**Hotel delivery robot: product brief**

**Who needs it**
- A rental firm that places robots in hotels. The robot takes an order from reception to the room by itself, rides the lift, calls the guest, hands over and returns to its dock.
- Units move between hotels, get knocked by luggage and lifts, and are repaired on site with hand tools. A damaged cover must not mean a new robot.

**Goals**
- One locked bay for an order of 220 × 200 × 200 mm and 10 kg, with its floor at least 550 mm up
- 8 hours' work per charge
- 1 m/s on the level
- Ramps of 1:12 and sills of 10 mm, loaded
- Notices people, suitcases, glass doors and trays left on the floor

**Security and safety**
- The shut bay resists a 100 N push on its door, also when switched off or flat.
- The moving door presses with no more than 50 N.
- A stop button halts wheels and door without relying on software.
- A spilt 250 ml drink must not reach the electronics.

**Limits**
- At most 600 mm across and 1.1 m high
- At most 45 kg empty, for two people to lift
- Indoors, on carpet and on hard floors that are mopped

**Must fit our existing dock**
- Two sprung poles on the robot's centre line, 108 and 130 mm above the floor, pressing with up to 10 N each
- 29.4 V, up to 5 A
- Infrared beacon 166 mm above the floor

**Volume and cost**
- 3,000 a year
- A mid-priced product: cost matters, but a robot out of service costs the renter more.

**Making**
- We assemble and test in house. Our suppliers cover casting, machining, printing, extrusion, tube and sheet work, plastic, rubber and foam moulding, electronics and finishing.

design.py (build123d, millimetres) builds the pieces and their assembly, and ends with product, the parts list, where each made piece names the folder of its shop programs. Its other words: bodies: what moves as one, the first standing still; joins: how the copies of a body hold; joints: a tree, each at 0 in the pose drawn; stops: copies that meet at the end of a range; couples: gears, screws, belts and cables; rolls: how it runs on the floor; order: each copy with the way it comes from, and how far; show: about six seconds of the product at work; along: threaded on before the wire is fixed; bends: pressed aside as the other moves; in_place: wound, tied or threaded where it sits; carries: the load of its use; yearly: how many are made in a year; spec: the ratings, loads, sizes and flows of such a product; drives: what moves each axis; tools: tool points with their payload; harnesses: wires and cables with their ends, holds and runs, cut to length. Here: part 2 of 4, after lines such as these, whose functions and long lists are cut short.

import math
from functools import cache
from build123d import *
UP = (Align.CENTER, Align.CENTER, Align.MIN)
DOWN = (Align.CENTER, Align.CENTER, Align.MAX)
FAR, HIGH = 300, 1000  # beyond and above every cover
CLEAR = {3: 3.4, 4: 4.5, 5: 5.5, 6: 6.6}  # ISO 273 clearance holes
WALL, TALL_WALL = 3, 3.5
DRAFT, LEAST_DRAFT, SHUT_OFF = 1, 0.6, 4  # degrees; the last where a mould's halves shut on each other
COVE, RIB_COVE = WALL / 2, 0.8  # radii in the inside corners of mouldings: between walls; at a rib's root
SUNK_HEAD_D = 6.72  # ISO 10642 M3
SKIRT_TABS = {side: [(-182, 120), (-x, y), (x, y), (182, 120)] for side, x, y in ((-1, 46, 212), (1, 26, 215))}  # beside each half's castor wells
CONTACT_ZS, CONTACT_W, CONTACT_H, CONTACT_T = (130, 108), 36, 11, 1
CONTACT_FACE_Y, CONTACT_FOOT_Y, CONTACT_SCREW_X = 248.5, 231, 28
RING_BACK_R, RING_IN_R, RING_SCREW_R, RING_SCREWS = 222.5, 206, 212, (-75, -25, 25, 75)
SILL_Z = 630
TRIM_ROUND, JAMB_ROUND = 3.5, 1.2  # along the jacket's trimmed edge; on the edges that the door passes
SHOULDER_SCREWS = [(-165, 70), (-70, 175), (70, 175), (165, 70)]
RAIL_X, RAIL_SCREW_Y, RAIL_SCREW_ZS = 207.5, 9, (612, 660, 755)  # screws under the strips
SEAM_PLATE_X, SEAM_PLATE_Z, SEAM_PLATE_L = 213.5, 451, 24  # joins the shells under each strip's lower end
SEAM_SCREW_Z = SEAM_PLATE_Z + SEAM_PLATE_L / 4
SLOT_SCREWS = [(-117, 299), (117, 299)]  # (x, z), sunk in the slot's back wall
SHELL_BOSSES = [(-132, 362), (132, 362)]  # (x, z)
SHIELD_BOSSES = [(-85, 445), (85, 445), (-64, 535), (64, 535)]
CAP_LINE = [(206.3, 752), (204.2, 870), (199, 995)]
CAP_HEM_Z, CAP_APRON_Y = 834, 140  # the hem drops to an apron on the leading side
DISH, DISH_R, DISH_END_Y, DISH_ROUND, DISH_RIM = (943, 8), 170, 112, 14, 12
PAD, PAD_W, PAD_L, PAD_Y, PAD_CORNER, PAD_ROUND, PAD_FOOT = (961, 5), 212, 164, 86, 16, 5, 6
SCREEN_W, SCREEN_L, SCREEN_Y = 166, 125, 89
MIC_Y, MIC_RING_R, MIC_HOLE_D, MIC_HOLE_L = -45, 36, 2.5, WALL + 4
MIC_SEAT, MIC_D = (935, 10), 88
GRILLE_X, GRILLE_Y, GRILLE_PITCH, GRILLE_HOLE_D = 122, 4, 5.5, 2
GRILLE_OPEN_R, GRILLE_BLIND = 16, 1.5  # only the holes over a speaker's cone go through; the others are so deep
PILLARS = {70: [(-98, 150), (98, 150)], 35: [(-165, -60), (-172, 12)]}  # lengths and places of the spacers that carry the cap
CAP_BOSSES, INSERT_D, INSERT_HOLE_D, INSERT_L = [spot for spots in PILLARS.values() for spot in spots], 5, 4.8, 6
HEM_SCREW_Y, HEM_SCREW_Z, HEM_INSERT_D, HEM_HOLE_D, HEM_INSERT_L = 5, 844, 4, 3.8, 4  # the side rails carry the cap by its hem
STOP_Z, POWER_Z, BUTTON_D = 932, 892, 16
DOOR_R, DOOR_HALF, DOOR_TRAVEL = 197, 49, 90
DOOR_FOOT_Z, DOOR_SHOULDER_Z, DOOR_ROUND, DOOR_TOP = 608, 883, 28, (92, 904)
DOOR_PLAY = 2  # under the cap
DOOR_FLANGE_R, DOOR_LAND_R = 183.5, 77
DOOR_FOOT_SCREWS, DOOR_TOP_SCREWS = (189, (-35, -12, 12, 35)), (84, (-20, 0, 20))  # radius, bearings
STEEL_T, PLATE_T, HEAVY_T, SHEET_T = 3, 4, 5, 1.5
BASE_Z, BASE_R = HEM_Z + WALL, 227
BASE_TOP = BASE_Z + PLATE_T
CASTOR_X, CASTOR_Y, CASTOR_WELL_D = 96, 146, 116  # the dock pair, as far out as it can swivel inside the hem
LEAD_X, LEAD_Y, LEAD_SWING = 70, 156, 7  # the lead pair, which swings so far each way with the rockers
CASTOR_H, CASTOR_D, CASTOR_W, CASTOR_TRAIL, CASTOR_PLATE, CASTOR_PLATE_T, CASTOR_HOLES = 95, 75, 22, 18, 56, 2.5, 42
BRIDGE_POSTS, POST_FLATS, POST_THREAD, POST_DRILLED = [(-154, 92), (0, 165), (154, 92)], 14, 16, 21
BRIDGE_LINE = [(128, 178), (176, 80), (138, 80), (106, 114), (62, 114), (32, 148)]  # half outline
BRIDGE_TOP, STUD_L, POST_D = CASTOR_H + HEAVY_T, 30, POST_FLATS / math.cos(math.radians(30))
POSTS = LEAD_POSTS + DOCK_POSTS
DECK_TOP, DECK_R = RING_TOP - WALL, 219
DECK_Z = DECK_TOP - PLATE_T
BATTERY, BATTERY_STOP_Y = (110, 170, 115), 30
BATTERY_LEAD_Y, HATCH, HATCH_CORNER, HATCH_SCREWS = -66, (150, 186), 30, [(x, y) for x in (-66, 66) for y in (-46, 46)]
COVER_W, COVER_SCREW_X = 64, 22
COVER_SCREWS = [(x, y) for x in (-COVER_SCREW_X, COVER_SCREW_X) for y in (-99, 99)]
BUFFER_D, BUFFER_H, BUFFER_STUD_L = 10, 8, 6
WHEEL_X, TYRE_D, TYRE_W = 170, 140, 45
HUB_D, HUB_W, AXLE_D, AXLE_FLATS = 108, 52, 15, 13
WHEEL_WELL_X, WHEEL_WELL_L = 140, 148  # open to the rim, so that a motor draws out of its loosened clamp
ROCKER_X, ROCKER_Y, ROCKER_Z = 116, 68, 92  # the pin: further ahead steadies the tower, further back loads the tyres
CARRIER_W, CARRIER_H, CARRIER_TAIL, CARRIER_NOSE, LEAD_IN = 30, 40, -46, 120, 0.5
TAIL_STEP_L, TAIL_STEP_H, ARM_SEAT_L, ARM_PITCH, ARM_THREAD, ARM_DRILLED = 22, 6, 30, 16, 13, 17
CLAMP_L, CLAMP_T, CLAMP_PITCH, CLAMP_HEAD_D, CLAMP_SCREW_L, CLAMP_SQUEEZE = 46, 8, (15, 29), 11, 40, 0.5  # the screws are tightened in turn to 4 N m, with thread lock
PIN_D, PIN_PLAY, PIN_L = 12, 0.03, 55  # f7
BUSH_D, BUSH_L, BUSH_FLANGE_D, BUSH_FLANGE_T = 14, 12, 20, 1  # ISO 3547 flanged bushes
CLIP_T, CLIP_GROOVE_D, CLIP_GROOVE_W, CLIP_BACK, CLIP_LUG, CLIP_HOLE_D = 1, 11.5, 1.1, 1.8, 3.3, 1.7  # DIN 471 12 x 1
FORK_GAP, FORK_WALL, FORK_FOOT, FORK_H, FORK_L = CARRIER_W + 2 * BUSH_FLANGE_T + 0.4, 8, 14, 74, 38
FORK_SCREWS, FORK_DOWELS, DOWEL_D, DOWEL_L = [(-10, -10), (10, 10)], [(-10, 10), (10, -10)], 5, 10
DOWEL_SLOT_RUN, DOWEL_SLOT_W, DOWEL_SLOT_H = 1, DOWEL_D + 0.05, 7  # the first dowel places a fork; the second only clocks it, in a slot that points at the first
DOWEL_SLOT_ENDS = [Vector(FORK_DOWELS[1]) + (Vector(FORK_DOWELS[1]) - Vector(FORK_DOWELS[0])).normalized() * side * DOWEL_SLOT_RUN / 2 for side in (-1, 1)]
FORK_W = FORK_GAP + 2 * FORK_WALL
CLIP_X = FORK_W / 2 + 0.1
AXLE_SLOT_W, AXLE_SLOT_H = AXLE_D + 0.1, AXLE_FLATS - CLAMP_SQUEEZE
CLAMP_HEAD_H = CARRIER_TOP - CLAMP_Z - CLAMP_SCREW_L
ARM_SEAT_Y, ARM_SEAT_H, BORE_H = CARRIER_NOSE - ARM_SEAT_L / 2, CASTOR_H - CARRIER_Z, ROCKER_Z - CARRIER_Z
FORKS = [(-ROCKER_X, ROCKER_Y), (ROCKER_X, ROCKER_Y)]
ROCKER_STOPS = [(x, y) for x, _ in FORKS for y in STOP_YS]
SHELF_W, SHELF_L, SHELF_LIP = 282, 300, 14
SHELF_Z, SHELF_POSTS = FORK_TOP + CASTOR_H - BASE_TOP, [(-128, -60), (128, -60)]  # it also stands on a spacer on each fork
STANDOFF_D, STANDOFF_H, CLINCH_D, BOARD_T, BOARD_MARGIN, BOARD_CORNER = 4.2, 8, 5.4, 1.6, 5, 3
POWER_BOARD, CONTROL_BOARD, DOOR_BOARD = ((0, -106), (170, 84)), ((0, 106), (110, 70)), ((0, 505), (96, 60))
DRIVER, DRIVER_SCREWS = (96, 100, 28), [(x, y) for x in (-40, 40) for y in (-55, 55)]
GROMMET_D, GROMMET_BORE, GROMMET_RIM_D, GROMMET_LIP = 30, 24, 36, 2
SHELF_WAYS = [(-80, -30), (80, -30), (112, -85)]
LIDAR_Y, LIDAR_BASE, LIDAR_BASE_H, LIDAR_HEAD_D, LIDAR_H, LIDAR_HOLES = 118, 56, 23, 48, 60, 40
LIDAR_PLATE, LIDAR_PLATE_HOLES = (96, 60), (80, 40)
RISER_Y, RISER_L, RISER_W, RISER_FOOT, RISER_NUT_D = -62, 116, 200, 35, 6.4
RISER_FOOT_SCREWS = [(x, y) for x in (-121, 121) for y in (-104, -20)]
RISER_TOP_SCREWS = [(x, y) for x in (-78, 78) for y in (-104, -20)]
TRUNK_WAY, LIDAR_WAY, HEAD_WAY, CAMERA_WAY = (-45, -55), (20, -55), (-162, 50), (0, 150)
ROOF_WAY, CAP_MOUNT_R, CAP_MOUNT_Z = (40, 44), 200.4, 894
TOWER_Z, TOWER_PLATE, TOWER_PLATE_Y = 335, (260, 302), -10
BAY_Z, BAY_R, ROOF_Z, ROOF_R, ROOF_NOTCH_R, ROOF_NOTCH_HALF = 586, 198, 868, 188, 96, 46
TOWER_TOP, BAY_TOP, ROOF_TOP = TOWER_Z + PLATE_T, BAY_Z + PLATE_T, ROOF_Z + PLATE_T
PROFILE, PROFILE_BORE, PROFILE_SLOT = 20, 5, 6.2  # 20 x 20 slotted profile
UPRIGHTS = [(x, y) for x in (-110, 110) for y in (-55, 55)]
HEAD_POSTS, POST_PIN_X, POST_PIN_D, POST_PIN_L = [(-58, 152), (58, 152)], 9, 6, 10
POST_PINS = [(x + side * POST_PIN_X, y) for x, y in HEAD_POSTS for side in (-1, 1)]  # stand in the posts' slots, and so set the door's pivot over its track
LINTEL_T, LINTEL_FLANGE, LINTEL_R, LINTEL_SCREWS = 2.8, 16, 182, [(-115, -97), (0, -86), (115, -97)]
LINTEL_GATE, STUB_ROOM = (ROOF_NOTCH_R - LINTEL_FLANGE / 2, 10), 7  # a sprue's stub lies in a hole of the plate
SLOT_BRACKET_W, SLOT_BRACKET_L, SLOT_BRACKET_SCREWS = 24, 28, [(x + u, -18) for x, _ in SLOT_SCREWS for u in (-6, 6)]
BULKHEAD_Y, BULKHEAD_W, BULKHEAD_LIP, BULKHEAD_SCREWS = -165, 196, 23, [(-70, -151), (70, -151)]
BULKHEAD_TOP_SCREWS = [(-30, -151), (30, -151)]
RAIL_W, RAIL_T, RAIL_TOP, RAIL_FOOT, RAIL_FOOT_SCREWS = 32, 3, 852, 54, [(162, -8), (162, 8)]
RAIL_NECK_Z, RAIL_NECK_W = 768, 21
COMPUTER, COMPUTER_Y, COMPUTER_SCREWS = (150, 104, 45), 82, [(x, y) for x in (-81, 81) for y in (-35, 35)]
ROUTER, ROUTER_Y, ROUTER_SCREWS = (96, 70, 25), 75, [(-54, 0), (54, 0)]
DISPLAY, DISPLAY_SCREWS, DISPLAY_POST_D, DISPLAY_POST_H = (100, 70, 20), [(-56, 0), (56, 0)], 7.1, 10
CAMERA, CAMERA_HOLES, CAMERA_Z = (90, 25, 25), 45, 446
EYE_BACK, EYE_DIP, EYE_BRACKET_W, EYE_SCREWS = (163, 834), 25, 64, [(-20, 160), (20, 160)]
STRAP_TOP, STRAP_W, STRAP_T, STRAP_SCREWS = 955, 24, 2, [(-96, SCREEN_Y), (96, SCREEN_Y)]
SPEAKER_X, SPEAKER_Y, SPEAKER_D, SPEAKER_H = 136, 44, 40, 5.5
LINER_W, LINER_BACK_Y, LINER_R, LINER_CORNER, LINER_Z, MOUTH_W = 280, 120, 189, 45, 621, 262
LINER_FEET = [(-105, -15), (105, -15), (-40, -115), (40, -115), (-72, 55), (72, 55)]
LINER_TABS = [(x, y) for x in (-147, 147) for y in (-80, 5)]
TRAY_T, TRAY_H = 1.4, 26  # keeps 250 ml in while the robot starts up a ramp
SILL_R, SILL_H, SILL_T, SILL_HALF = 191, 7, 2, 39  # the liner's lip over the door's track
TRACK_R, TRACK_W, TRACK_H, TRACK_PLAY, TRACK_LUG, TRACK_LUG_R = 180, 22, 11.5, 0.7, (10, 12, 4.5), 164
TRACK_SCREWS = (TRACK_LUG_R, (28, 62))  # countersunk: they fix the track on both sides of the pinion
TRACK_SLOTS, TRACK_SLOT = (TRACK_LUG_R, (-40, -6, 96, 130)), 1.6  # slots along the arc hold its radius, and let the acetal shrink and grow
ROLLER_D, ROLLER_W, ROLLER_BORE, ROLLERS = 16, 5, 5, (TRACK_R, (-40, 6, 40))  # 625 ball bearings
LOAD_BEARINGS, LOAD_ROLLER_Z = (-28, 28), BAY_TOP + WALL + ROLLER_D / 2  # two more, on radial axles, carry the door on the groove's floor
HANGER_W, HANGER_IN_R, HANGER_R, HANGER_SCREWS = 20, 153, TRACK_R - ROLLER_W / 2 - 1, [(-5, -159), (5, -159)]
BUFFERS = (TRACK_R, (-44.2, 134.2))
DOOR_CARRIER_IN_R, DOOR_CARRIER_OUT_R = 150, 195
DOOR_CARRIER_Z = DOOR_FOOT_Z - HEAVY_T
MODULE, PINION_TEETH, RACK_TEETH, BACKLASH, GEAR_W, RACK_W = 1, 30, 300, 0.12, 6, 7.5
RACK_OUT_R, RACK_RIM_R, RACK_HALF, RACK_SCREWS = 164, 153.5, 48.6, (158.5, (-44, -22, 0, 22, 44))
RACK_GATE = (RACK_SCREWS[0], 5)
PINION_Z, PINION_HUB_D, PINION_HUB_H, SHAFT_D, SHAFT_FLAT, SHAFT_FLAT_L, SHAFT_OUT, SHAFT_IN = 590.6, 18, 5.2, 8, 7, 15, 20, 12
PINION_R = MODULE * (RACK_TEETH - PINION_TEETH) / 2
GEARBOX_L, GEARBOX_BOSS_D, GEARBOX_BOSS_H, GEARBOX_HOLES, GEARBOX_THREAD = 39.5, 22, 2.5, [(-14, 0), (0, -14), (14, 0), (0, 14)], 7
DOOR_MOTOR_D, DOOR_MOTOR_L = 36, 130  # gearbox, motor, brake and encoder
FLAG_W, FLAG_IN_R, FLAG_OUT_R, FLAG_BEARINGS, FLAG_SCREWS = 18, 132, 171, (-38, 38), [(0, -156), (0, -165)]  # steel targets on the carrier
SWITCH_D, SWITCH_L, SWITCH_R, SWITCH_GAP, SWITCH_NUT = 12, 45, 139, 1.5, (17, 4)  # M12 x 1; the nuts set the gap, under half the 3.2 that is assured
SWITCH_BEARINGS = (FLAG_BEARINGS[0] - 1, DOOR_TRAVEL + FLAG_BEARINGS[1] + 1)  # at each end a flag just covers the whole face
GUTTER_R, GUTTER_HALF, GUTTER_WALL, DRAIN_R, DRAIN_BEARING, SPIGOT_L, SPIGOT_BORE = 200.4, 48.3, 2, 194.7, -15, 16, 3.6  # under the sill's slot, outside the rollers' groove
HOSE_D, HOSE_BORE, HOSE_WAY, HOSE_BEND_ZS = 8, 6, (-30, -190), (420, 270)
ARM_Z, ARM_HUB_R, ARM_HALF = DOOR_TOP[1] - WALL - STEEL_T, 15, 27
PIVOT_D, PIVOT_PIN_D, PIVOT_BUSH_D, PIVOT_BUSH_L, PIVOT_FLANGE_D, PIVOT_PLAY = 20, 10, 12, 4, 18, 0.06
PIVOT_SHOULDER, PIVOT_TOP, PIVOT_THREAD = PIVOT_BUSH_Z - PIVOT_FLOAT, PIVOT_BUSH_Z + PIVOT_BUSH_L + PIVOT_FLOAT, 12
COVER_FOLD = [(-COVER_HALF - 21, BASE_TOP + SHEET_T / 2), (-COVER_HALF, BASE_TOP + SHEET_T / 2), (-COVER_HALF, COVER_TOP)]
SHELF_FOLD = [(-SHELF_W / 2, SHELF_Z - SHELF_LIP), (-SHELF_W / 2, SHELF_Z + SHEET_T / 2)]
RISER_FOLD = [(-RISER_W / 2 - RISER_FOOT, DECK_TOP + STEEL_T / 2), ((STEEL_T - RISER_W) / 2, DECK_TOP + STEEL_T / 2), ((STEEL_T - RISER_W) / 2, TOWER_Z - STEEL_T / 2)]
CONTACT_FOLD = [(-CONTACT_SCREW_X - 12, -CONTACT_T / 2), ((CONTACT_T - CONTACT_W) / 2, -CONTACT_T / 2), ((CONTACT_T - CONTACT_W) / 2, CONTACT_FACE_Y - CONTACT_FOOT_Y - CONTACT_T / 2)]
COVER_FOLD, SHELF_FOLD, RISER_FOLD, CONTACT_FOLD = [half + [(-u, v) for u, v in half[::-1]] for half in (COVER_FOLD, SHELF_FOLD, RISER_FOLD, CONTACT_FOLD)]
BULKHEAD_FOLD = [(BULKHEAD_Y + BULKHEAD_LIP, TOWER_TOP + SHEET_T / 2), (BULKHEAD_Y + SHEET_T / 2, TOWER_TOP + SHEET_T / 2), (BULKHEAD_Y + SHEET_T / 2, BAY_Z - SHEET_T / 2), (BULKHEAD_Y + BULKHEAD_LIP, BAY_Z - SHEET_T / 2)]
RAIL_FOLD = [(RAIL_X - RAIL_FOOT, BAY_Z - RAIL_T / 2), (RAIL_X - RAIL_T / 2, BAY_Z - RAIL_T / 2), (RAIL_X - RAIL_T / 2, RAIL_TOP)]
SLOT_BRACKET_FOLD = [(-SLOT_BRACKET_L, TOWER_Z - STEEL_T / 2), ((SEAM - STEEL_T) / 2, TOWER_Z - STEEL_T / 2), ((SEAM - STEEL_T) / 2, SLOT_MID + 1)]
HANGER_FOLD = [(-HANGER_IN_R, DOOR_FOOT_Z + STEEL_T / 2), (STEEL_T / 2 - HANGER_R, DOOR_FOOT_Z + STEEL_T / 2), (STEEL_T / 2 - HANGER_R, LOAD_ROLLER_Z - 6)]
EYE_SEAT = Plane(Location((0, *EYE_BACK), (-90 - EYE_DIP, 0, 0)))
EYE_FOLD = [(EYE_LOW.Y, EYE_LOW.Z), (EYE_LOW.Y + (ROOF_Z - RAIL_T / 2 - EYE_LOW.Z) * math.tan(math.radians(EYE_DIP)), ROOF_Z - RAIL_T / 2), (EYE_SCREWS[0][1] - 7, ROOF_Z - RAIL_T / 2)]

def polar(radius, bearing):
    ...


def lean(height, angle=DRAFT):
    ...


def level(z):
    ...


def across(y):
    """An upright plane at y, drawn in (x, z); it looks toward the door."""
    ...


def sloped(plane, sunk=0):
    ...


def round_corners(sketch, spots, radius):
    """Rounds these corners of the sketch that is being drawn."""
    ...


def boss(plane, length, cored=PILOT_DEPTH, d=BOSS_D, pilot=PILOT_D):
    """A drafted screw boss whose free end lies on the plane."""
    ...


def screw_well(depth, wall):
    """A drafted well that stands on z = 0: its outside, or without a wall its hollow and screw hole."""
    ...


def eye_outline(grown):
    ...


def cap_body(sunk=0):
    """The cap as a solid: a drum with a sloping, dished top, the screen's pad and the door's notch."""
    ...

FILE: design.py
def door_outline(grown=0):
    """Half a section through the room that the door leaf turns in."""
    top_r, top_z = DOOR_TOP
    with BuildSketch(Plane.XZ) as outline:
        Polygon((0, DOOR_FOOT_Z - grown - lean(DOOR_FLANGE_R)), (DOOR_R + grown, DOOR_FOOT_Z - grown + lean(DOOR_R + grown - DOOR_FLANGE_R)),
                (DOOR_R + grown, DOOR_SHOULDER_Z + 0.8 * grown), (top_r, top_z + grown), (0, top_z + grown + lean(top_r)), align=None)
        fillet(outline.vertices().group_by(Axis.X)[-1].sort_by(Axis.Y)[-1], DOOR_ROUND + grown)
    return outline.sketch


def door_way(grown=0):
    """The room that the cap leaves the door; under the round it runs out toward the hem at the shut-off angle"""
    outline = door_outline(DOOR_PLAY + grown)
    bend = outline.edges().filter_by(GeomType.CIRCLE)[0]
    start = bend.arc_center + Vector(bend.radius, 0, 0).rotate(Axis.Y, -SHUT_OFF)
    height = start.Z - CAP_HEM_Z + 1
    with BuildPart() as way:
        revolve(outline, Axis.Z)
        split(bisect_by=level(start.Z))
        with Locations((0, 0, start.Z)):
            Cone(start.X + lean(height, SHUT_OFF), start.X, height, align=DOWN)
    return way.part


def grille_holes(through):
    spots = [(GRILLE_X + GRILLE_PITCH * i, GRILLE_Y + GRILLE_PITCH * (j + i % 2 / 2)) for i in range(8) for j in range(17)]
    return [(side * x, y) for side in (-1, 1) for x, y in spots if math.hypot(x, y) < DISH_R - 8 and (math.hypot(x - SPEAKER_X, y - SPEAKER_Y) < GRILLE_OPEN_R) == through]


def microphone_holes():
    return shifted([(0, 0), *(polar(MIC_RING_R, a) for a in range(0, 360, 60))], 0, MIC_Y)


def under_hem():
    with BuildPart() as room:
        with BuildSketch(Plane.YZ):
            Polygon((-FAR, SILL_Z), (FAR, SILL_Z), (FAR, CAP_LINE[0][1] + 2), (CAP_APRON_Y + 30, CAP_LINE[0][1] + 2), (CAP_APRON_Y, CAP_HEM_Z), (-FAR, CAP_HEM_Z), align=None)
        extrude(amount=FAR, both=True)
    return room.part


def hem_seats():
    """A flat on each side of the cap for a side rail, with the holes for two inserts"""
    with BuildPart() as seats:
        with Locations(*[Plane((side * (RAIL_X - RAIL_T), 0, HEM_SCREW_Z), x_dir=(0, 1, 0), z_dir=(side, 0, 0)).location for side in (-1, 1)]):
            Box(RAIL_W, RAIL_W, FAR - RAIL_X, align=UP)
            with GridLocations(2 * HEM_SCREW_Y, 0, 2, 1):
                Cylinder(HEM_HOLE_D / 2, HEM_INSERT_L + 1, align=DOWN)
    return seats.part


def make_cap():
    with BuildPart() as bosses:
        for length, spots in PILLARS.items():
            for x, y in spots:
                add(boss(Plane((x, y, ROOF_TOP + length)), 45, 45, INSERT_D + 4, INSERT_HOLE_D))
        for x, y in STRAP_SCREWS:
            add(boss(Plane((x, y, STRAP_TOP)), 20))
        with BuildSketch(sloped(MIC_SEAT)):
            with Locations((0, MIC_Y)):
                Circle(MIC_D / 2)
                Circle(MIC_D / 2 - 1.8, mode=Mode.SUBTRACT)
        extrude(amount=12, dir=(0, 0, 1))
        with BuildSketch(level(CAP_HEM_Z)):  # pads for the hem's inserts
            with GridLocations(2 * (RAIL_X - RAIL_T), 0, 2, 1):
                Rectangle(2 * HEM_INSERT_L + 0.4, RAIL_NECK_W)
        extrude(amount=120, taper=-LEAST_DRAFT)
        add(cap_body(WALL / 2), mode=Mode.INTERSECT)
    with BuildPart() as cap:
        add(cap_body())
        add(cap_body(WALL), mode=Mode.SUBTRACT)
        add(door_way(), mode=Mode.SUBTRACT)
        add(under_hem(), mode=Mode.SUBTRACT)
        add(bosses.part)
        add(hem_seats(), mode=Mode.SUBTRACT)
        with BuildSketch(sloped(PAD, WALL + 1)):
            with Locations((0, SCREEN_Y)):
                RectangleRounded(SCREEN_W + 1, SCREEN_L + 1.4, 1.5)
        extrude(amount=WALL + 3, dir=(0, 0, 1), mode=Mode.SUBTRACT)
        for spots, d, depth in ((grille_holes(True), GRILLE_HOLE_D, WALL + 1), (grille_holes(False), GRILLE_HOLE_D, GRILLE_BLIND), (microphone_holes(), MIC_HOLE_D, MIC_HOLE_L)):
            with Locations(*[sloped(DISH, depth).from_local_coords(spot) for spot in spots]):
                Cylinder(d / 2, depth + 2, align=UP, mode=Mode.SUBTRACT)
        extrude(eye_outline(0.3), amount=FAR - DISH_R - 10, mode=Mode.SUBTRACT)
        with BuildSketch(across(FAR)):
            with Locations((0, STOP_Z), (0, POWER_Z)):
                Circle(BUTTON_D / 2 + 0.1)
        extrude(amount=FAR - DISH_R - 15, mode=Mode.SUBTRACT)
    return cap.part


def sector(inner, outer, start, end, z=0):
    """Part of a ring between two bearings."""
    with BuildSketch(level(z)) as arc:
        with BuildLine():
            out = ThreePointArc(*[polar(outer, a) for a in (start, (start + end) / 2, end)])
            back = ThreePointArc(*[polar(inner, a) for a in (end, (start + end) / 2, start)])
            Line(out @ 1, back @ 0)
            Line(back @ 1, out @ 0)
        make_face()
    return arc.sketch


def ring_of(screws):
    radius, bearings = screws
    return [polar(radius, a) for a in bearings]


def make_door_leaf():
    with BuildPart() as leaf:
        revolve(door_outline(), Axis.Z)
        revolve(door_outline(-WALL), Axis.Z, mode=Mode.SUBTRACT)
        extrude(sector(DOOR_LAND_R, FAR, -DOOR_HALF, DOOR_HALF), amount=HIGH, dir=(0, 0, 1), mode=Mode.INTERSECT)
        Cylinder(DOOR_FLANGE_R, SILL_Z, align=UP, mode=Mode.SUBTRACT)
        fillet(leaf.edges().sort_by_distance((0, WALL - DOOR_R, DOOR_FOOT_Z + WALL))[0], COVE)
        with Locations(*[(x, y, DOOR_FOOT_Z) for x, y in ring_of(DOOR_FOOT_SCREWS)], *[(x, y, DOOR_TOP[1]) for x, y in ring_of(DOOR_TOP_SCREWS)]):
            Cylinder(CLEAR[3] / 2, 3 * WALL, mode=Mode.SUBTRACT)
    return leaf.part


# ---------------------------------------------------------------- chassis and suspension


def holes(d, spots):
    """Cuts round holes in the sketch that is being drawn."""
    with Locations(*spots):
        Circle(d / 2, mode=Mode.SUBTRACT)


def grid(pitch_x, pitch_y, x=0, y=0):
    return [(x + i * pitch_x / 2, y + j * pitch_y / 2) for i in (-1, 1) for j in (-1, 1)]


def shifted(spots, x, y):
    return [(u + x, v + y) for u, v in spots]


def board_holes(board):
    (x, y), (length, width) = board
    corners = grid(length - 2 * BOARD_MARGIN, width - 2 * BOARD_MARGIN, x, y)
    return corners + [(x, v) for _, v in corners[:2] if length > 150]


def folded(line, t, plane):
    """The section of a sheet that is folded along a middle line, with an inner radius of one thickness."""
    points = [Vector(p) for p in line]
    ways = [(b - a).normalized() for a, b in zip(points, points[1:])]
    pairs = list(zip([ways[0], *ways], [*ways, ways[-1]]))
    lefts = [Vector(-(a + b).Y, (a + b).X) * (t / 2 / (1 + a.dot(b))) for a, b in pairs]
    with BuildSketch(plane) as section:
        with BuildLine():
            Polyline(*[p - n for p, n in zip(points, lefts)], *[p + n for p, n in zip(points, lefts)][::-1], close=True)
        make_face()
        for p, n, (a, b) in list(zip(points, lefts, pairs))[1:-1]:
            inward = n * math.copysign(1, a.cross(b).Z)
            fillet(section.vertices().sort_by_distance(p + inward)[0], t)
            fillet(section.vertices().sort_by_distance(p - inward)[0], 2 * t)
    return section.sketch


def battery_stops():
    return grid(BATTERY[0] + BUFFER_D, 2 * BATTERY_STOP_Y)


def under_forks(spots):
    return [spot for x, y in FORKS for spot in shifted(spots, x, y)]


def make_base_plate():
    with BuildPart() as plate:
        with BuildSketch(level(BASE_Z)) as outline:
            Circle(BASE_R)
            with Locations((-BASE_R, 0), (BASE_R, 0)):
                RectangleRounded(2 * (BASE_R - WHEEL_WELL_X), WHEEL_WELL_L, 12, mode=Mode.SUBTRACT)
            holes(CASTOR_WELL_D, [(-CASTOR_X, -CASTOR_Y), (CASTOR_X, -CASTOR_Y)])
            with Locations((-LEAD_X, LEAD_Y), (LEAD_X, LEAD_Y)):
                SlotCenterToCenter(2 * LEAD_SWING, CASTOR_WELL_D, rotation=90, mode=Mode.SUBTRACT)
            fillet([v for v in outline.vertices() if math.hypot(v.X, v.Y) > BASE_R - 0.1], 3)
            RectangleRounded(BATTERY[0] + 1.4, BATTERY[1] + 1.4, 4, mode=Mode.SUBTRACT)  # the battery and its lead come out downward
            with Locations((BATTERY[0] / 2, BATTERY_LEAD_Y)):
                SlotOverall(28, 14, mode=Mode.SUBTRACT)
            holes(CLEAR[6], POSTS + SHELF_POSTS + under_forks(FORK_SCREWS))
            holes(DOWEL_D, under_forks(FORK_DOWELS))  # H7
            holes(6, ROCKER_STOPS)
            holes(HOSE_D + 0.5, [HOSE_WAY])
            holes(4, COVER_SCREWS + HATCH_SCREWS + battery_stops() + [(x, side * y) for side in (-1, 1) for x, y in SKIRT_TABS[side]])
        extrude(amount=PLATE_T)
    return plate.part


def make_battery_hatch():
    with BuildPart() as hatch:
        with BuildSketch(level(BASE_Z - PLATE_T)):
            RectangleRounded(*HATCH, HATCH_CORNER)
            holes(CLEAR[4], HATCH_SCREWS)
            holes(CLEAR[6], battery_stops())  # room for their studs
        extrude(amount=PLATE_T)
    return hatch.part


def make_castor_bridge():
    with BuildPart() as bridge:
        with BuildSketch(level(CASTOR_H)) as outline:
            Polygon(*BRIDGE_LINE[::-1], *[(-x, y) for x, y in BRIDGE_LINE], align=None)
            fillet(outline.vertices(), 10)
            holes(CLEAR[6], BRIDGE_POSTS)
            holes(5, [spot for x in (-CASTOR_X, CASTOR_X) for spot in grid(CASTOR_HOLES, CASTOR_HOLES, x, CASTOR_Y)])
        extrude(amount=HEAVY_T)
    return bridge.part


def sleeve(outer, bore, length, edge=0):
    with BuildPart() as ring:
        Cylinder(outer / 2, length, align=UP)
        if edge:
            chamfer(ring.edges().filter_by(GeomType.CIRCLE), edge)
        Hole(bore / 2)
    return ring.part


def tapped_rod(d, length, edge=LEAD_IN):
    """A chamfered rod with an M6 thread in each end."""
    with BuildPart() as rod:
        Cylinder(d / 2, length, align=UP)
        chamfer(rod.edges().filter_by(GeomType.CIRCLE), edge)
        with Locations(Location((0, 0, 0)), Location((0, 0, length), (180, 0, 0))):
            Cylinder(3, POST_THREAD, align=UP, mode=Mode.SUBTRACT)
            Cylinder(2.5, POST_DRILLED, align=UP, mode=Mode.SUBTRACT)
    return rod.part


def hexagon_post(length):
    with BuildPart() as post:
        add(tapped_rod(POST_D + LEAD_IN, length, 2 * LEAD_IN))
        with BuildSketch():
            RegularPolygon(POST_D / 2, 6)
        extrude(amount=length, mode=Mode.INTERSECT)
    return post.part


def make_bridge_spacer():
    return hexagon_post(CASTOR_H - BASE_TOP)


def make_deck_post():
    return hexagon_post(DECK_Z - BRIDGE_TOP)


def make_lead_post():
    return hexagon_post(DECK_Z - BASE_TOP)


def make_shelf_post():
    return hexagon_post(SHELF_Z - BASE_TOP)


def fork_section():
    with BuildSketch() as section:
        RectangleRounded(FORK_W, FORK_H, 2, align=(Align.CENTER, Align.MIN))
        with Locations((0, FORK_FOOT)):
            RectangleRounded(FORK_GAP, FORK_H - FORK_FOOT - FORK_WALL, 2, align=(Align.CENTER, Align.MIN), mode=Mode.SUBTRACT)
    return section.sketch


def make_rocker_fork():
    """A length of hollow profile: the rocker swings in its window, on a pin through both cheeks."""
    with BuildPart() as frame:
        extrude(Plane.XZ * fork_section(), amount=FORK_L / 2, both=True)
        with Locations(Location((0, 0, ROCKER_Z - BASE_TOP), (0, 90, 0))):
            Hole(PIN_D / 2)  # H7
        mouths = frame.edges(Select.LAST).filter_by(GeomType.CIRCLE).group_by(Axis.X)
        chamfer(mouths[0] + mouths[-1], LEAD_IN)
        with Locations(*FORK_SCREWS, (0, 0, FORK_H - FORK_FOOT)):
            Cylinder(3, FORK_FOOT, align=UP, mode=Mode.SUBTRACT)
        with Locations(FORK_DOWELS[0]):
            Cylinder(DOWEL_D / 2, FORK_FOOT, align=UP, mode=Mode.SUBTRACT)  # H7
        with BuildSketch():
            SlotCenterPoint(FORK_DOWELS[1], DOWEL_SLOT_ENDS[1], DOWEL_SLOT_W)
        extrude(amount=DOWEL_SLOT_H, mode=Mode.SUBTRACT)
    return frame.part


def make_rocker_pin():
    with BuildPart() as pin:
        Cylinder((PIN_D - PIN_PLAY) / 2, PIN_L)
        chamfer(pin.edges().filter_by(GeomType.CIRCLE), LEAD_IN)
        with BuildSketch(level(CLIP_X), level(-CLIP_X - CLIP_GROOVE_W)):
            Circle(PIN_D)
            Circle(CLIP_GROOVE_D / 2, mode=Mode.SUBTRACT)
        extrude(amount=CLIP_GROOVE_W, mode=Mode.SUBTRACT)
    return pin.part

def make_wheel_carrier():
    """The rocker's beam, from over the motor's axle."""
    with BuildPart() as carrier:
        with Locations((0, CARRIER_TAIL)):
            Box(CARRIER_W, CARRIER_NOSE - CARRIER_TAIL, CARRIER_H, align=(Align.CENTER, Align.MIN, Align.MIN))
            Box(CARRIER_W, TAIL_STEP_L, TAIL_STEP_H, align=(Align.CENTER, Align.MIN, Align.MIN), mode=Mode.SUBTRACT)
        with Locations(Location((0, ROCKER_Y, BORE_H), (0, 90, 0))):
            Hole(BUSH_D / 2)  # H7
        chamfer(carrier.edges().filter_by(GeomType.CIRCLE), BUSH_FLANGE_T)
        Box(CARRIER_W, AXLE_SLOT_W, AXLE_SLOT_H, align=UP, mode=Mode.SUBTRACT)  # the axle stands out, for the clamp to squeeze
        with Locations(*[(x, y, CARRIER_H) for x, y in grid(*CLAMP_PITCH)]):
            CounterBoreHole(CLEAR[6] / 2, CLAMP_HEAD_D / 2, CLAMP_HEAD_H)
        with Locations((0, ARM_SEAT_Y, ARM_SEAT_H)):
            Box(CARRIER_W, ARM_SEAT_L, CARRIER_H, align=UP, mode=Mode.SUBTRACT)
            with GridLocations(ARM_PITCH, ARM_PITCH, 2, 2):
                Hole(2.5, ARM_THREAD)
                Hole(2.1, ARM_DRILLED)
    return carrier.part


def castor_screws(x, y):
    return grid(CASTOR_HOLES, CASTOR_HOLES, x, y)


def arm_screws(x):
    return grid(ARM_PITCH, ARM_PITCH, x, ARM_SEAT_Y)


def make_castor_arm():
    """Reaches from the right rocker's nose to its castor; turned over, it serves the left."""
    inner, outer, root, half = ROCKER_X - CARRIER_W / 2, ROCKER_X + CARRIER_W / 2, CARRIER_NOSE - ARM_SEAT_L + 0.3, CASTOR_PLATE / 2 + 2
    with BuildPart() as arm:
        with BuildSketch() as outline:
            Polygon((inner - 10, root), (outer, root), (outer, LEAD_Y - half), (LEAD_X + half, LEAD_Y + half), (LEAD_X - half, LEAD_Y + half), (LEAD_X - half, LEAD_Y - half), align=None)
            fillet(outline.vertices(), 5)
            holes(CLEAR[5], arm_screws(ROCKER_X))
            holes(5, castor_screws(LEAD_X, LEAD_Y))
        extrude(amount=HEAVY_T)
    return arm.part


def make_axle_clamp():
    with BuildPart() as clamp:
        with BuildSketch():
            RectangleRounded(CARRIER_W, CLAMP_L, 3)
            holes(6, grid(*CLAMP_PITCH))
        extrude(amount=CLAMP_T)
    return clamp.part


def make_battery_cover():
    with BuildPart() as cover:
        extrude(folded(COVER_FOLD, SHEET_T, Plane.YZ), amount=COVER_W / 2, both=True)
        with Locations(*[(x, y, BASE_TOP) for x, y in COVER_SCREWS]):
            Hole(CLEAR[4] / 2)
    return cover.part


def make_shelf():
    with BuildPart() as shelf:
        extrude(folded(SHELF_FOLD, SHEET_T, Plane.XZ), amount=SHELF_L / 2, both=True)
        for d, spots in ((CLEAR[6], FORKS + SHELF_POSTS), (STANDOFF_D, board_holes(POWER_BOARD) + board_holes(CONTROL_BOARD)), (CLINCH_D, DRIVER_SCREWS), (GROMMET_D, SHELF_WAYS)):
            with Locations(*[(x, y, SHELF_Z) for x, y in spots]):
                Hole(d / 2)
    return shelf.part


def ring_screws():
    return [polar(RING_SCREW_R, turn + a) for turn in (0, 180) for a in RING_SCREWS]


def make_deck():
    with BuildPart() as deck:
        with BuildSketch(level(DECK_Z)):
            Circle(DECK_R)
            with Locations((0, LIDAR_Y)):
                RectangleRounded(LIDAR_BASE + 2, LIDAR_BASE + 2, 4, mode=Mode.SUBTRACT)
            holes(CLEAR[6], POSTS)
            holes(CLEAR[5], RISER_FOOT_SCREWS)
            holes(GROMMET_D, [TRUNK_WAY])
            holes(HOSE_D + 2, [HOSE_WAY])
            holes(4, ring_screws() + SHOULDER_SCREWS + grid(*LIDAR_PLATE_HOLES, 0, LIDAR_Y))
        extrude(amount=PLATE_T)
    return deck.part


def make_lidar_plate():
    with BuildPart() as plate:
        with BuildSketch():
            RectangleRounded(*LIDAR_PLATE, 5)
            holes(CLEAR[4], grid(*LIDAR_PLATE_HOLES))
            holes(CLEAR[3], grid(LIDAR_HOLES, LIDAR_HOLES))
        extrude(amount=PLATE_T)
    return plate.part


def make_riser():
    """Carries the tower past the slot, behind the lidar's field."""
    with BuildPart() as riser:
        extrude(folded(RISER_FOLD, STEEL_T, across(RISER_Y)), amount=RISER_L / 2, both=True)
        with Locations(*[(x, y, TOWER_Z) for x, y in RISER_FOOT_SCREWS + RISER_TOP_SCREWS]):
            Hole(RISER_NUT_D / 2)
        with BuildSketch(level(TOWER_Z)):
            SlotCenterPoint((Vector(TRUNK_WAY) + Vector(LIDAR_WAY)) / 2, LIDAR_WAY, GROMMET_RIM_D + 4)
        extrude(amount=-STEEL_T, mode=Mode.SUBTRACT)
    return riser.part


def make_charging_contact():
    with BuildPart() as contact:
        extrude(folded(CONTACT_FOLD, CONTACT_T, Plane.XZ), amount=CONTACT_H / 2, both=True)
        with Locations((-CONTACT_SCREW_X, 0, 0), (CONTACT_SCREW_X, 0, 0)):
            Hole(1.9)
    return contact.part


def bare_board(board):
    (x, y), size = board
    with BuildPart() as laminate:
        with BuildSketch():
            RectangleRounded(*size, BOARD_CORNER)
            holes(3.2, shifted(board_holes(board), -x, -y))
        extrude(amount=BOARD_T)
    return laminate.part


def make_power_board():
    return bare_board(POWER_BOARD)


def make_control_board():
    return bare_board(CONTROL_BOARD)


def make_door_board():
    return bare_board(DOOR_BOARD)


# ---------------------------------------------------------------- tower frame and bay


def make_tower_plate():
    with BuildPart() as plate:
        with BuildSketch(level(TOWER_Z)):
            with Locations((0, TOWER_PLATE_Y)):
                RectangleRounded(*TOWER_PLATE, 30)
            holes(CLEAR[6], UPRIGHTS)
            holes(CLEAR[5], RISER_TOP_SCREWS)
            holes(GROMMET_D, [TRUNK_WAY, LIDAR_WAY])
            holes(CLEAR[4], BULKHEAD_SCREWS + SLOT_BRACKET_SCREWS)
            holes(4, shifted(COMPUTER_SCREWS, 0, COMPUTER_Y))
        extrude(amount=PLATE_T)
    return plate.part


def make_slot_bracket():
    """Hangs under the tower plate, and takes a screw through the slot's back wall."""
    x, z = SLOT_SCREWS[0]
    with BuildPart() as bracket:
        extrude(folded(SLOT_BRACKET_FOLD, STEEL_T, Plane.YZ), amount=SLOT_BRACKET_W / 2, both=True)
        with Locations(*[Pos(u - x, y, TOWER_Z) for u, y in SLOT_BRACKET_SCREWS[:2]], Location((0, 0, z), (90, 0, 0))):
            Hole(2)
    return bracket.part


def make_seam_plate():
    with BuildPart() as plate:
        with BuildSketch():
            RectangleRounded(RAIL_W, SEAM_PLATE_L, 3)
            holes(3, [(y, SEAM_SCREW_Z - SEAM_PLATE_Z) for y in (-RAIL_SCREW_Y, RAIL_SCREW_Y)])
        extrude(amount=-RAIL_T)
    return plate.part


def profile_section():
    face, mouth = PROFILE / 2, PROFILE_SLOT / 2
    half = [(face, mouth), (face - 1.8, mouth), (face - 1.8, 5.5), (face - 3.3, 5.5), (4.2, mouth)]
    with BuildSketch() as section:
        RectangleRounded(PROFILE, PROFILE, 1.5)
        with PolarLocations(0, 4):
            Polygon(*half, *[(x, -y) for x, y in half[::-1]], align=None, mode=Mode.SUBTRACT)
        Circle(PROFILE_BORE / 2, mode=Mode.SUBTRACT)
    return section.sketch


def profile(length):
    with BuildPart() as bar:
        extrude(profile_section(), amount=length)
        with Locations((0, 0, 0), (0, 0, length - POST_THREAD)):
            Cylinder(3, POST_THREAD, align=UP, mode=Mode.SUBTRACT)
    return bar.part


def make_upright():
    return profile(BAY_Z - TOWER_TOP)


def make_head_post():
    return profile(ROOF_Z - BAY_TOP)


def rail_foot_screws():
    return [(side * x, y) for side in (-1, 1) for x, y in RAIL_FOOT_SCREWS]


PINION_AT = polar(PINION_R, DOOR_TRAVEL / 2)
SWITCHES = [polar(SWITCH_R, a) for a in SWITCH_BEARINGS]
DRAIN_AT = polar(DRAIN_R, DRAIN_BEARING)


def make_bay_plate():
    with BuildPart() as plate:
        with BuildSketch(level(BAY_Z)):
            Circle(BAY_R)
            SlotCenterPoint(polar(BAY_R, DRAIN_BEARING), DRAIN_AT, HOSE_D + 2, mode=Mode.SUBTRACT)
            holes(CLEAR[6], UPRIGHTS + HEAD_POSTS)
            holes(GEARBOX_BOSS_D + 0.2, [PINION_AT])
            holes(POST_PIN_D, POST_PINS)  # H7
            holes(CLEAR[4], BULKHEAD_TOP_SCREWS)
            holes(CLEAR[3], shifted(GEARBOX_HOLES, *PINION_AT))
            holes(SWITCH_D + 0.4, SWITCHES)
            holes(GROMMET_D, [HEAD_WAY, CAMERA_WAY])
            holes(4, LINER_FEET + rail_foot_screws() + ring_of(BUFFERS) + shifted(ROUTER_SCREWS, 0, ROUTER_Y))
            holes(3, ring_of(TRACK_SCREWS) + ring_of(TRACK_SLOTS))
        extrude(amount=PLATE_T)
    return plate.part


def make_roof_plate():
    with BuildPart() as plate:
        with BuildSketch(level(ROOF_Z)) as outline:
            Circle(ROOF_R)
            add(sector(ROOF_NOTCH_R, FAR, -ROOF_NOTCH_HALF, ROOF_NOTCH_HALF), mode=Mode.SUBTRACT)
            fillet(outline.vertices().filter_by_position(Axis.Y, -FAR, -1), 6)
            with Locations((-ROOF_R, HEAD_WAY[1])):  # open to the rim, for the leads that hang from the cap
                RectangleRounded(2 * ROOF_WAY[0], ROOF_WAY[1], 10, mode=Mode.SUBTRACT)
            fillet([v for v in outline.vertices() if v.Y > 1 and math.hypot(v.X, v.Y) > ROOF_R - 0.1], 4)
            holes(CLEAR[6], HEAD_POSTS)
            holes(POST_PIN_D, POST_PINS)  # H7
            holes(CLEAR[5], [(0, 0)])
            holes(CLEAR[4], CAP_BOSSES)
            holes(CLEAR[3], EYE_SCREWS)
            holes(4, LINER_TABS + LINTEL_SCREWS)
            holes(STUB_ROOM, [polar(*LINTEL_GATE)])
        extrude(amount=PLATE_T)
    return plate.part


def roof_notch(grown=0):
    with BuildSketch(level(ROOF_TOP)) as notch:
        add(sector(ROOF_NOTCH_R, FAR, -ROOF_NOTCH_HALF, ROOF_NOTCH_HALF))
        fillet(notch.vertices(), 6)
        if grown:
            offset(amount=grown)
    return notch.sketch


def make_lintel():
    """A wall round the roof plate's notch, up to 2 under the door, which shuts the head off from the bay."""
    with BuildPart() as lintel:
        extrude(roof_notch(LINTEL_T), amount=30, taper=DRAFT)
        extrude(roof_notch(LINTEL_FLANGE), amount=LINTEL_T)
        fillet(lintel.edges(Select.NEW).group_by(Axis.Z)[-1], COVE)
        extrude(roof_notch(), amount=30, taper=-DRAFT, mode=Mode.SUBTRACT)
        revolve(door_outline(-WALL - 2), Axis.Z, mode=Mode.INTERSECT)
        with Locations((0, 0, ROOF_TOP)):
            Cone(LINTEL_R, LINTEL_R - lean(30), 30, align=UP, mode=Mode.INTERSECT)
            with Locations(*LINTEL_SCREWS):
                Hole(CLEAR[4] / 2)
    return lintel.part


def make_bulkhead():
    """Stiffens the frame, and carries the shield, the door side shell, a camera and the door board."""
    ear_x, ear_z = SHELL_BOSSES[1]
    with BuildPart() as bulkhead:
        extrude(folded(BULKHEAD_FOLD, SHEET_T, Plane.YZ), amount=BULKHEAD_W / 2, both=True)
        with BuildSketch(across(BULKHEAD_Y)):
            with Locations((0, ear_z)):
                RectangleRounded(2 * ear_x + 18, 24, 6)
        extrude(amount=-SHEET_T)
        with BuildSketch(across(BULKHEAD_Y)):
            for d, spots in ((3.9, SHELL_BOSSES + SHIELD_BOSSES), (STANDOFF_D, board_holes(DOOR_BOARD)), (20, [(0, CAMERA_Z)]), (CLEAR[3], [(-CAMERA_HOLES / 2, CAMERA_Z), (CAMERA_HOLES / 2, CAMERA_Z)])):
                with Locations(*spots):
                    Circle(d / 2)
        extrude(amount=-SHEET_T, mode=Mode.SUBTRACT)
        with Locations(*[(x, y, TOWER_TOP) for x, y in BULKHEAD_SCREWS], *[(x, y, BAY_Z) for x, y in BULKHEAD_TOP_SCREWS]):
            Hole(CLINCH_D / 2, 2 * SHEET_T)
    return bulkhead.part


def make_side_rail():
    with BuildPart() as rail:
        extrude(folded(RAIL_FOLD, RAIL_T, Plane.XZ), amount=RAIL_W / 2, both=True)
        with Locations(*[(x, y, BAY_Z) for x, y in RAIL_FOOT_SCREWS]):
            Hole(CLEAR[4] / 2)
        with Locations(*[Location((RAIL_X, y, z), (0, 90, 0)) for y in (-RAIL_SCREW_Y, RAIL_SCREW_Y) for z in RAIL_SCREW_ZS]):
            Hole(1.5)
        with BuildSketch(Plane.YZ):  # narrower where it passes between cap and jacket
            with Locations((0, RAIL_NECK_Z)), GridLocations(RAIL_NECK_W + RAIL_W, 0, 2, 1):
                RectangleRounded(RAIL_W, FAR, 4, align=(Align.CENTER, Align.MIN))
        extrude(amount=FAR, mode=Mode.SUBTRACT)
        with Locations(*[Location((RAIL_X, y, HEM_SCREW_Z), (0, 90, 0)) for y in (-HEM_SCREW_Y, HEM_SCREW_Y)]):
            CounterSinkHole(CLEAR[3] / 2, SUNK_HEAD_D / 2, counter_sink_angle=90)
    return rail.part


def make_camera_bracket():
    with BuildPart() as bracket:
        extrude(folded(EYE_FOLD, RAIL_T, Plane.YZ), amount=EYE_BRACKET_W / 2, both=True)
        with Locations(*[(x, y, ROOF_Z) for x, y in EYE_SCREWS]):
            Hole(1.5, RAIL_T)
        with Locations(*[EYE_SEAT.location * Pos(x, 0) for x in (-CAMERA_HOLES / 2, CAMERA_HOLES / 2)]):
            Hole(CLEAR[3] / 2, RAIL_T)
    return bracket.part


def make_screen_strap():
    with BuildPart() as strap:
        with BuildSketch(level(STRAP_TOP - STRAP_T)):
            with Locations((0, SCREEN_Y)):
                RectangleRounded(2 * STRAP_SCREWS[1][0] + 12, STRAP_W, 4)
            holes(3.9, STRAP_SCREWS)
            holes(DISPLAY_POST_D, shifted(DISPLAY_SCREWS, 0, SCREEN_Y))
        extrude(amount=STRAP_T)
    return strap.part


def liner_plan(z, sunk):
    """The liner's outline at a height, or one that lies so far inside it."""
    less = sunk + lean(ROOF_Z - z)
    with BuildSketch(level(z)) as plan:
        with Locations((0, LINER_BACK_Y - less)):
            RectangleRounded(LINER_W - 2 * less, 2 * FAR, LINER_CORNER - less, align=(Align.CENTER, Align.MAX))
        Circle(LINER_R - less, mode=Mode.INTERSECT)
        fillet(plan.vertices().group_by(Axis.Y)[0], 16 - less)
    return plan.sketch


def liner_body(sunk=0):
    with BuildPart() as body:
        extrude(liner_plan(ROOF_Z + sunk, sunk), amount=LINER_Z - ROOF_Z, taper=DRAFT)
        fillet(body.faces().sort_by(Axis.Z)[0].edges(), WALL + 1 - sunk)
    return body.part


def make_liner():
    depth, root = LINER_Z - BAY_TOP + 1, LINER_R - lean(ROOF_Z - SILL_Z) - WALL / 2
    outside, hollow = screw_well(depth, 2), screw_well(depth, 0)
    with BuildPart() as liner:
        add(liner_body())
        with BuildSketch(level(ROOF_Z)):
            with Locations(*LINER_TABS):
                RectangleRounded(18, 18, 1.5)
            holes(CLEAR[4], LINER_TABS)
        extrude(amount=-WALL)
        add(liner_body(WALL), mode=Mode.SUBTRACT)
        with BuildSketch(across(-FAR)):  # the mouth, over a sill that keeps the tray in
            with Locations((0, SILL_Z)):
                Trapezoid(MOUTH_W - 8, FAR, 91, align=(Align.CENTER, Align.MIN))
        extrude(amount=-FAR, mode=Mode.SUBTRACT)
        fillet([e for e in liner.edges(Select.NEW) if e.bounding_box().size.Z > 100], JAMB_ROUND)
        add(arc_of([(root, SILL_Z), (root, SILL_Z - SILL_T), (SILL_R - SILL_T - 0.1, SILL_Z - SILL_T), (SILL_R - SILL_T, SILL_Z - SILL_H + 1),
                    (SILL_R - lean(SILL_H), SILL_Z - SILL_H), (SILL_R, SILL_Z)], -SILL_HALF, SILL_HALF))  # it drips into the track's gutter
        with Locations(*[(x, y, BAY_TOP) for x, y in LINER_FEET]):
            add(outside)
            add(hollow, mode=Mode.SUBTRACT)
    return liner.part


def tray_body(sunk=0, taller=0):
    floor, height = LINER_Z + WALL, TRAY_H + taller
    with BuildPart() as body:
        extrude(liner_plan(floor + height, WALL + 0.8 + sunk - lean(taller, 4)), amount=sunk - height, taper=5)
        fillet(body.faces().sort_by(Axis.Z)[0].edges(), 3.5 - sunk)
    return body.part


def make_spill_tray():
    with BuildPart() as tray:
        add(tray_body())
        add(tray_body(TRAY_T, 1), mode=Mode.SUBTRACT)
    return tray.part


# ---------------------------------------------------------------- door drive


def arc_of(section, start, end, coves=()):
    """A section (radius, z) turned from one bearing to another, with these corners rounded."""
    with BuildPart() as arc:
        with BuildSketch(Plane.XZ.rotated((0, 0, start - 90))) as outline:
            Polygon(*section, align=None)
            if coves:
                round_corners(outline, coves, COVE)
        revolve(axis=Axis.Z, revolution_arc=end - start)
    return arc.part


def make_door_track():
    groove, top, floor, draft = (ROLLER_D + TRACK_PLAY) / 2, BAY_TOP + TRACK_H, BAY_TOP + WALL, lean(TRACK_H, LEAST_DRAFT)
    wall, rim, sump, taper = TRACK_R + TRACK_W / 2, GUTTER_R - GUTTER_WALL, BAY_TOP + GUTTER_WALL, lean(SPIGOT_L, LEAST_DRAFT)
    half = [(TRACK_W / 2, BAY_TOP), (TRACK_W / 2 - draft, top), (groove, top), (groove - draft, floor)]
    with BuildPart() as track:
        add(arc_of([(TRACK_R + u, z) for u, z in half] + [(TRACK_R - u, z) for u, z in half[::-1]], -DOOR_HALF, DOOR_TRAVEL + DOOR_HALF, [(TRACK_R - groove, floor), (TRACK_R + groove, floor)]))
        add(arc_of([(wall - 1, BAY_TOP), (GUTTER_R, BAY_TOP), (GUTTER_R - draft, top), (wall - 1, top)], -DOOR_HALF, DOOR_HALF))
        add(arc_of([(wall - draft, top), (wall, sump), (rim - draft, sump), (rim, top)], -GUTTER_HALF, GUTTER_HALF, [(wall, sump), (rim, sump)]), mode=Mode.SUBTRACT)
        with Locations((*DRAIN_AT, BAY_TOP)):  # spigot for the drain hose
            Cone(HOSE_BORE / 2, HOSE_BORE / 2 + taper, SPIGOT_L, align=DOWN)
            Cone(SPIGOT_BORE / 2 + taper, SPIGOT_BORE / 2, SPIGOT_L, align=DOWN, mode=Mode.SUBTRACT)
            Cylinder(SPIGOT_BORE / 2, GUTTER_WALL, align=UP, mode=Mode.SUBTRACT)
        with BuildSketch(level(BAY_TOP)):  # lugs, which leave the groove's floor whole
            with Locations(*[Rot(0, 0, a) * Pos(0, -TRACK_LUG_R) for a in TRACK_SCREWS[1] + TRACK_SLOTS[1]]):
                RectangleRounded(*TRACK_LUG[:2], 1)
        extrude(amount=TRACK_LUG[2], taper=DRAFT)
        with Locations(*[(x, y, BAY_TOP + TRACK_LUG[2]) for x, y in ring_of(TRACK_SCREWS)]):
            CounterSinkHole(CLEAR[3] / 2, SUNK_HEAD_D / 2, counter_sink_angle=90)
        with BuildSketch(level(BAY_TOP)):
            with Locations(*[Rot(0, 0, a) * Pos(0, -TRACK_LUG_R) for a in TRACK_SLOTS[1]]):
                SlotCenterToCenter(TRACK_SLOT, CLEAR[3])
        extrude(amount=TRACK_LUG[2], taper=-LEAST_DRAFT, mode=Mode.SUBTRACT)
        with Locations(*[(x, y, floor) for x, y in ring_of(BUFFERS)]):
            Hole(CLEAR[4] / 2)
    return track.part


def flank(teeth, radii, thicker):
    """Points on one flank of a 20 degree involute tooth that lies along x."""
    pitch_r, pressure = MODULE * teeth / 2, math.radians(20)
    half = (math.pi * MODULE / 2 + thicker) / (2 * pitch_r) + math.tan(pressure) - pressure
    rolls = [math.acos(min(pitch_r * math.cos(pressure) / r, 1)) for r in radii]
    return [(r * math.cos(half - math.tan(a) + a), r * math.sin(half - math.tan(a) + a)) for r, a in zip(radii, rolls)]


def turned(spots, bearings):
    return [tuple(Vector(spot).rotate(Axis.Z, a))[:2] for a in bearings for spot in spots]


def hanger_screws():
    return turned(HANGER_SCREWS, LOAD_BEARINGS)


def flag_screws():
    return turned(FLAG_SCREWS, FLAG_BEARINGS)


def make_door_rack():
    pitch_r, top = MODULE * RACK_TEETH / 2, DOOR_CARRIER_Z
    step = 360 / RACK_TEETH
    side = flank(RACK_TEETH, (pitch_r - 1.2 * MODULE, pitch_r + 1.4 * MODULE), 2 * BACKLASH)
    with BuildPart() as rack:
        add(arc_of([(pitch_r - 0.9 * MODULE, top - RACK_W), (RACK_RIM_R, top - RACK_W), (RACK_RIM_R + 0.2, top - WALL), (RACK_OUT_R - 0.1, top - WALL), (RACK_OUT_R, top), (pitch_r - 0.9 * MODULE, top)], -RACK_HALF, RACK_HALF))
        with BuildSketch(level(top)):
            with PolarLocations(0, 80, DOOR_TRAVEL / 2 - 90 - 77 * step, 80 * step):
                Polygon(*[(x, -y) for x, y in side], *side[::-1], align=None)
        extrude(amount=-RACK_W, mode=Mode.SUBTRACT)
        with Locations(*[(x, y, top) for x, y in ring_of(RACK_SCREWS) + hanger_screws()]):
            Hole(CLEAR[3] / 2)
    return rack.part


def make_door_pinion():
    pitch_r = MODULE * PINION_TEETH / 2
    root_r = pitch_r - 1.25 * MODULE
    upper = flank(PINION_TEETH, (root_r - 0.2, pitch_r * math.cos(math.radians(20)), pitch_r, pitch_r + MODULE), -BACKLASH)
    lower = [(x, -y) for x, y in upper]
    with BuildSketch() as tooth:
        with BuildLine():
            ThreePointArc(*upper[1:])
            ThreePointArc(*lower[1:])
            Line(upper[-1], lower[-1])
            Polyline(upper[1], upper[0], lower[0], lower[1])
        make_face()
    with BuildPart() as pinion:
        with BuildSketch(level(PINION_HUB_H)):
            Circle(root_r)
            with PolarLocations(0, PINION_TEETH):
                add(tooth.sketch)
        extrude(amount=GEAR_W)
        Cylinder(PINION_HUB_D / 2, PINION_HUB_H, align=UP)
        chamfer(pinion.edges().filter_by(GeomType.CIRCLE).group_by(Axis.Z)[0], 0.3)
        Hole(SHAFT_D / 2)  # H7
        with Locations(Location((0, 0, PINION_HUB_H / 2), (0, 90, 0))):  # set screw on the shaft's flat
            Cylinder(1.5, PINION_HUB_D / 2, align=UP, mode=Mode.SUBTRACT)
    return pinion.part


def make_door_carrier():
    with BuildPart() as carrier:
        with BuildSketch(level(DOOR_CARRIER_Z)) as outline:
            add(sector(DOOR_CARRIER_IN_R, DOOR_CARRIER_OUT_R, -DOOR_HALF, DOOR_HALF))
            fillet(outline.vertices(), 2)
            holes(12, [polar(DOOR_FLANGE_R + 1, 0)])  # room for the stub of the leaf's gate
            holes(STUB_ROOM, [polar(*RACK_GATE)])
            with Locations(*[Rot(0, 0, a) * Pos(0, 2 - TRACK_R) for a in LOAD_BEARINGS]):
                RectangleRounded(HANGER_W + 3, ROLLER_D + 1, 1.5, mode=Mode.SUBTRACT)
            holes(5, ring_of(ROLLERS))
            holes(3, ring_of(RACK_SCREWS) + ring_of(DOOR_FOOT_SCREWS) + hanger_screws() + flag_screws())
        extrude(amount=HEAVY_T)
    return carrier.part


def make_switch_flag():
    """Lies on the carrier, and reaches inward over an end switch."""
    with BuildPart() as flag:
        with BuildSketch(level(DOOR_FOOT_Z)):
            with Locations((0, -FLAG_IN_R)):
                RectangleRounded(FLAG_W, FLAG_OUT_R - FLAG_IN_R, 1.5, align=(Align.CENTER, Align.MAX))
            holes(CLEAR[3], FLAG_SCREWS)
        extrude(amount=SHEET_T)
    return flag.part


def make_roller_hanger():
    """Lies on the carrier, and reaches down through it with a load roller."""
    with BuildPart() as hanger:
        extrude(folded(HANGER_FOLD, STEEL_T, Plane.YZ), amount=HANGER_W / 2, both=True)
        with Locations(*[(x, y, DOOR_FOOT_Z + STEEL_T) for x, y in HANGER_SCREWS]):
            CounterSinkHole(CLEAR[3] / 2, SUNK_HEAD_D / 2, counter_sink_angle=90)
        with Locations(Location((0, -HANGER_R, LOAD_ROLLER_Z), (90, 0, 0))):
            Hole(ROLLER_BORE / 2)
    return hanger.part

def make_door_arm():
    reach = DOOR_TOP[0] - 0.5
    with BuildPart() as arm:
        with BuildSketch(level(ARM_Z)) as outline:
            with BuildLine():
                rim = ThreePointArc(*[polar(reach, a) for a in (-ARM_HALF, 0, ARM_HALF)])
                hub = ThreePointArc(*[polar(ARM_HUB_R, a) for a in (108, 180, 252)])
                Line(rim @ 1, hub @ 0)
                Line(hub @ 1, rim @ 0)
            make_face()
            fillet(outline.vertices().group_by(Axis.Y)[0], 3)
            holes(PIVOT_BUSH_D, [(0, 0)])  # H7
            holes(3, ring_of(DOOR_TOP_SCREWS))
        extrude(amount=STEEL_T)
    return arm.part


def make_door_pivot():
    length, shoulder = PIVOT_TOP - ROOF_TOP, PIVOT_SHOULDER - ROOF_TOP
    with BuildPart() as pivot:
        Cylinder(PIVOT_D / 2, shoulder, align=UP)
        Cylinder((PIVOT_PIN_D - PIVOT_PLAY) / 2, length, align=UP)
        rims = pivot.edges().filter_by(GeomType.CIRCLE).group_by(Axis.Z)
        chamfer(rims[0] + rims[-1], LEAD_IN)
        Hole(2.1)
        with Locations((0, 0, 0), (0, 0, length - PIVOT_THREAD)):
            Cylinder(2.5, PIVOT_THREAD, align=UP, mode=Mode.SUBTRACT)
    return pivot.part


# ---------------------------------------------------------------- bought units

AXLE_SHOULDER = ROCKER_X + CARRIER_W / 2 - WHEEL_X
AXLE_END = AXLE_SHOULDER - CARRIER_W - 2


def make_hub_motor_stator():
    """The wound stator on its hollow axle; z points outward from the tyre's middle."""
    with BuildPart() as stator:
        with BuildSketch(level(AXLE_END)):
            Circle(AXLE_D / 2)
            Rectangle(AXLE_FLATS, AXLE_D, mode=Mode.INTERSECT)
        extrude(amount=AXLE_SHOULDER - AXLE_END)
        with Locations((0, 0, AXLE_SHOULDER)):
            Cylinder(10, HUB_W / 2 - 3 - AXLE_SHOULDER, align=UP)
        Cylinder(HUB_D / 2 - 8.6, 28)
        Cylinder(14, HUB_W - 18.2)
    return stator.part


def make_hub_motor_rotor():
    with BuildPart() as rotor:
        Cylinder(HUB_D / 2, HUB_W)
        chamfer(rotor.edges().filter_by(GeomType.CIRCLE), 3)
        Cylinder(HUB_D / 2 - 8, HUB_W - 18, mode=Mode.SUBTRACT)
        with Locations((0, 0, -2.5)):
            Cylinder(10.05, HUB_W, mode=Mode.SUBTRACT)
    return rotor.part


def make_tyre():
    with BuildPart() as tyre:
        with BuildSketch(Plane.XZ) as section:
            with Locations((HUB_D / 2, 0)):
                Rectangle((TYRE_D - HUB_D) / 2, TYRE_W, align=(Align.MIN, Align.CENTER))
            fillet(section.vertices().group_by(Axis.X)[-1], 11)
            with Locations((TYRE_D / 2, -6), (TYRE_D / 2, 6)):
                Rectangle(3, 2, mode=Mode.SUBTRACT)
        revolve(axis=Axis.Z)
    return tyre.part


CASTOR_AXLE = Location((0, CASTOR_TRAIL, CASTOR_D / 2 - CASTOR_H), (0, 90, 0))


def make_castor_plate():
    with BuildPart() as plate:
        with BuildSketch():
            RectangleRounded(CASTOR_PLATE, CASTOR_PLATE, 6)
            holes(CLEAR[5], grid(CASTOR_HOLES, CASTOR_HOLES))
        extrude(amount=-CASTOR_PLATE_T)
        Cylinder(19, 6.5, align=DOWN)  # upper ball race
        Cylinder(5, 15, align=DOWN)  # king pin
        with Locations((0, 0, -13.1)):
            Cylinder(8, 2, align=DOWN)
    return plate.part


def make_castor_fork():
    axle = CASTOR_AXLE.position
    with BuildPart() as fork:
        with BuildSketch(Plane.YZ) as side:
            Polygon((-19, -10.5), (-19, -18), (axle.Y - 5, axle.Z - 9), (axle.Y + 10, axle.Z - 9), (21, -10.5), align=None)
            fillet(side.vertices().group_by(Axis.Y)[0], 7)
        extrude(amount=CASTOR_W / 2 + 4, both=True)
        with Locations((0, 0, -13)):
            Box(CASTOR_W + 3, 2 * CASTOR_D, CASTOR_H, align=DOWN, mode=Mode.SUBTRACT)
        with Locations((0, 0, -6.6)):
            Cylinder(20, 4, align=DOWN)  # lower ball race
            Cylinder(5.05, 7, align=DOWN, mode=Mode.SUBTRACT)
        with Locations(CASTOR_AXLE):
            Cylinder(4, CASTOR_W + 10)
    return fork.part


def make_castor_wheel():
    with BuildPart() as wheel:
        Cylinder(CASTOR_D / 2, CASTOR_W)
        fillet(wheel.edges().filter_by(GeomType.CIRCLE), 5)
        Cylinder(9, CASTOR_W + 2.8)
        Hole(4.05)
    return wheel.part


def make_door_motor():
    with BuildPart() as motor:
        Cylinder(DOOR_MOTOR_D / 2, GEARBOX_L, align=DOWN)
        Cylinder(DOOR_MOTOR_D / 2 - 0.1, DOOR_MOTOR_L, align=DOWN)
        Cylinder(GEARBOX_BOSS_D / 2, GEARBOX_BOSS_H, align=UP)
        Cylinder(SHAFT_D / 2 + 0.05, 2 * SHAFT_IN + 0.2, mode=Mode.SUBTRACT)
        with Locations(*GEARBOX_HOLES):
            Hole(1.5, GEARBOX_THREAD)
    return motor.part
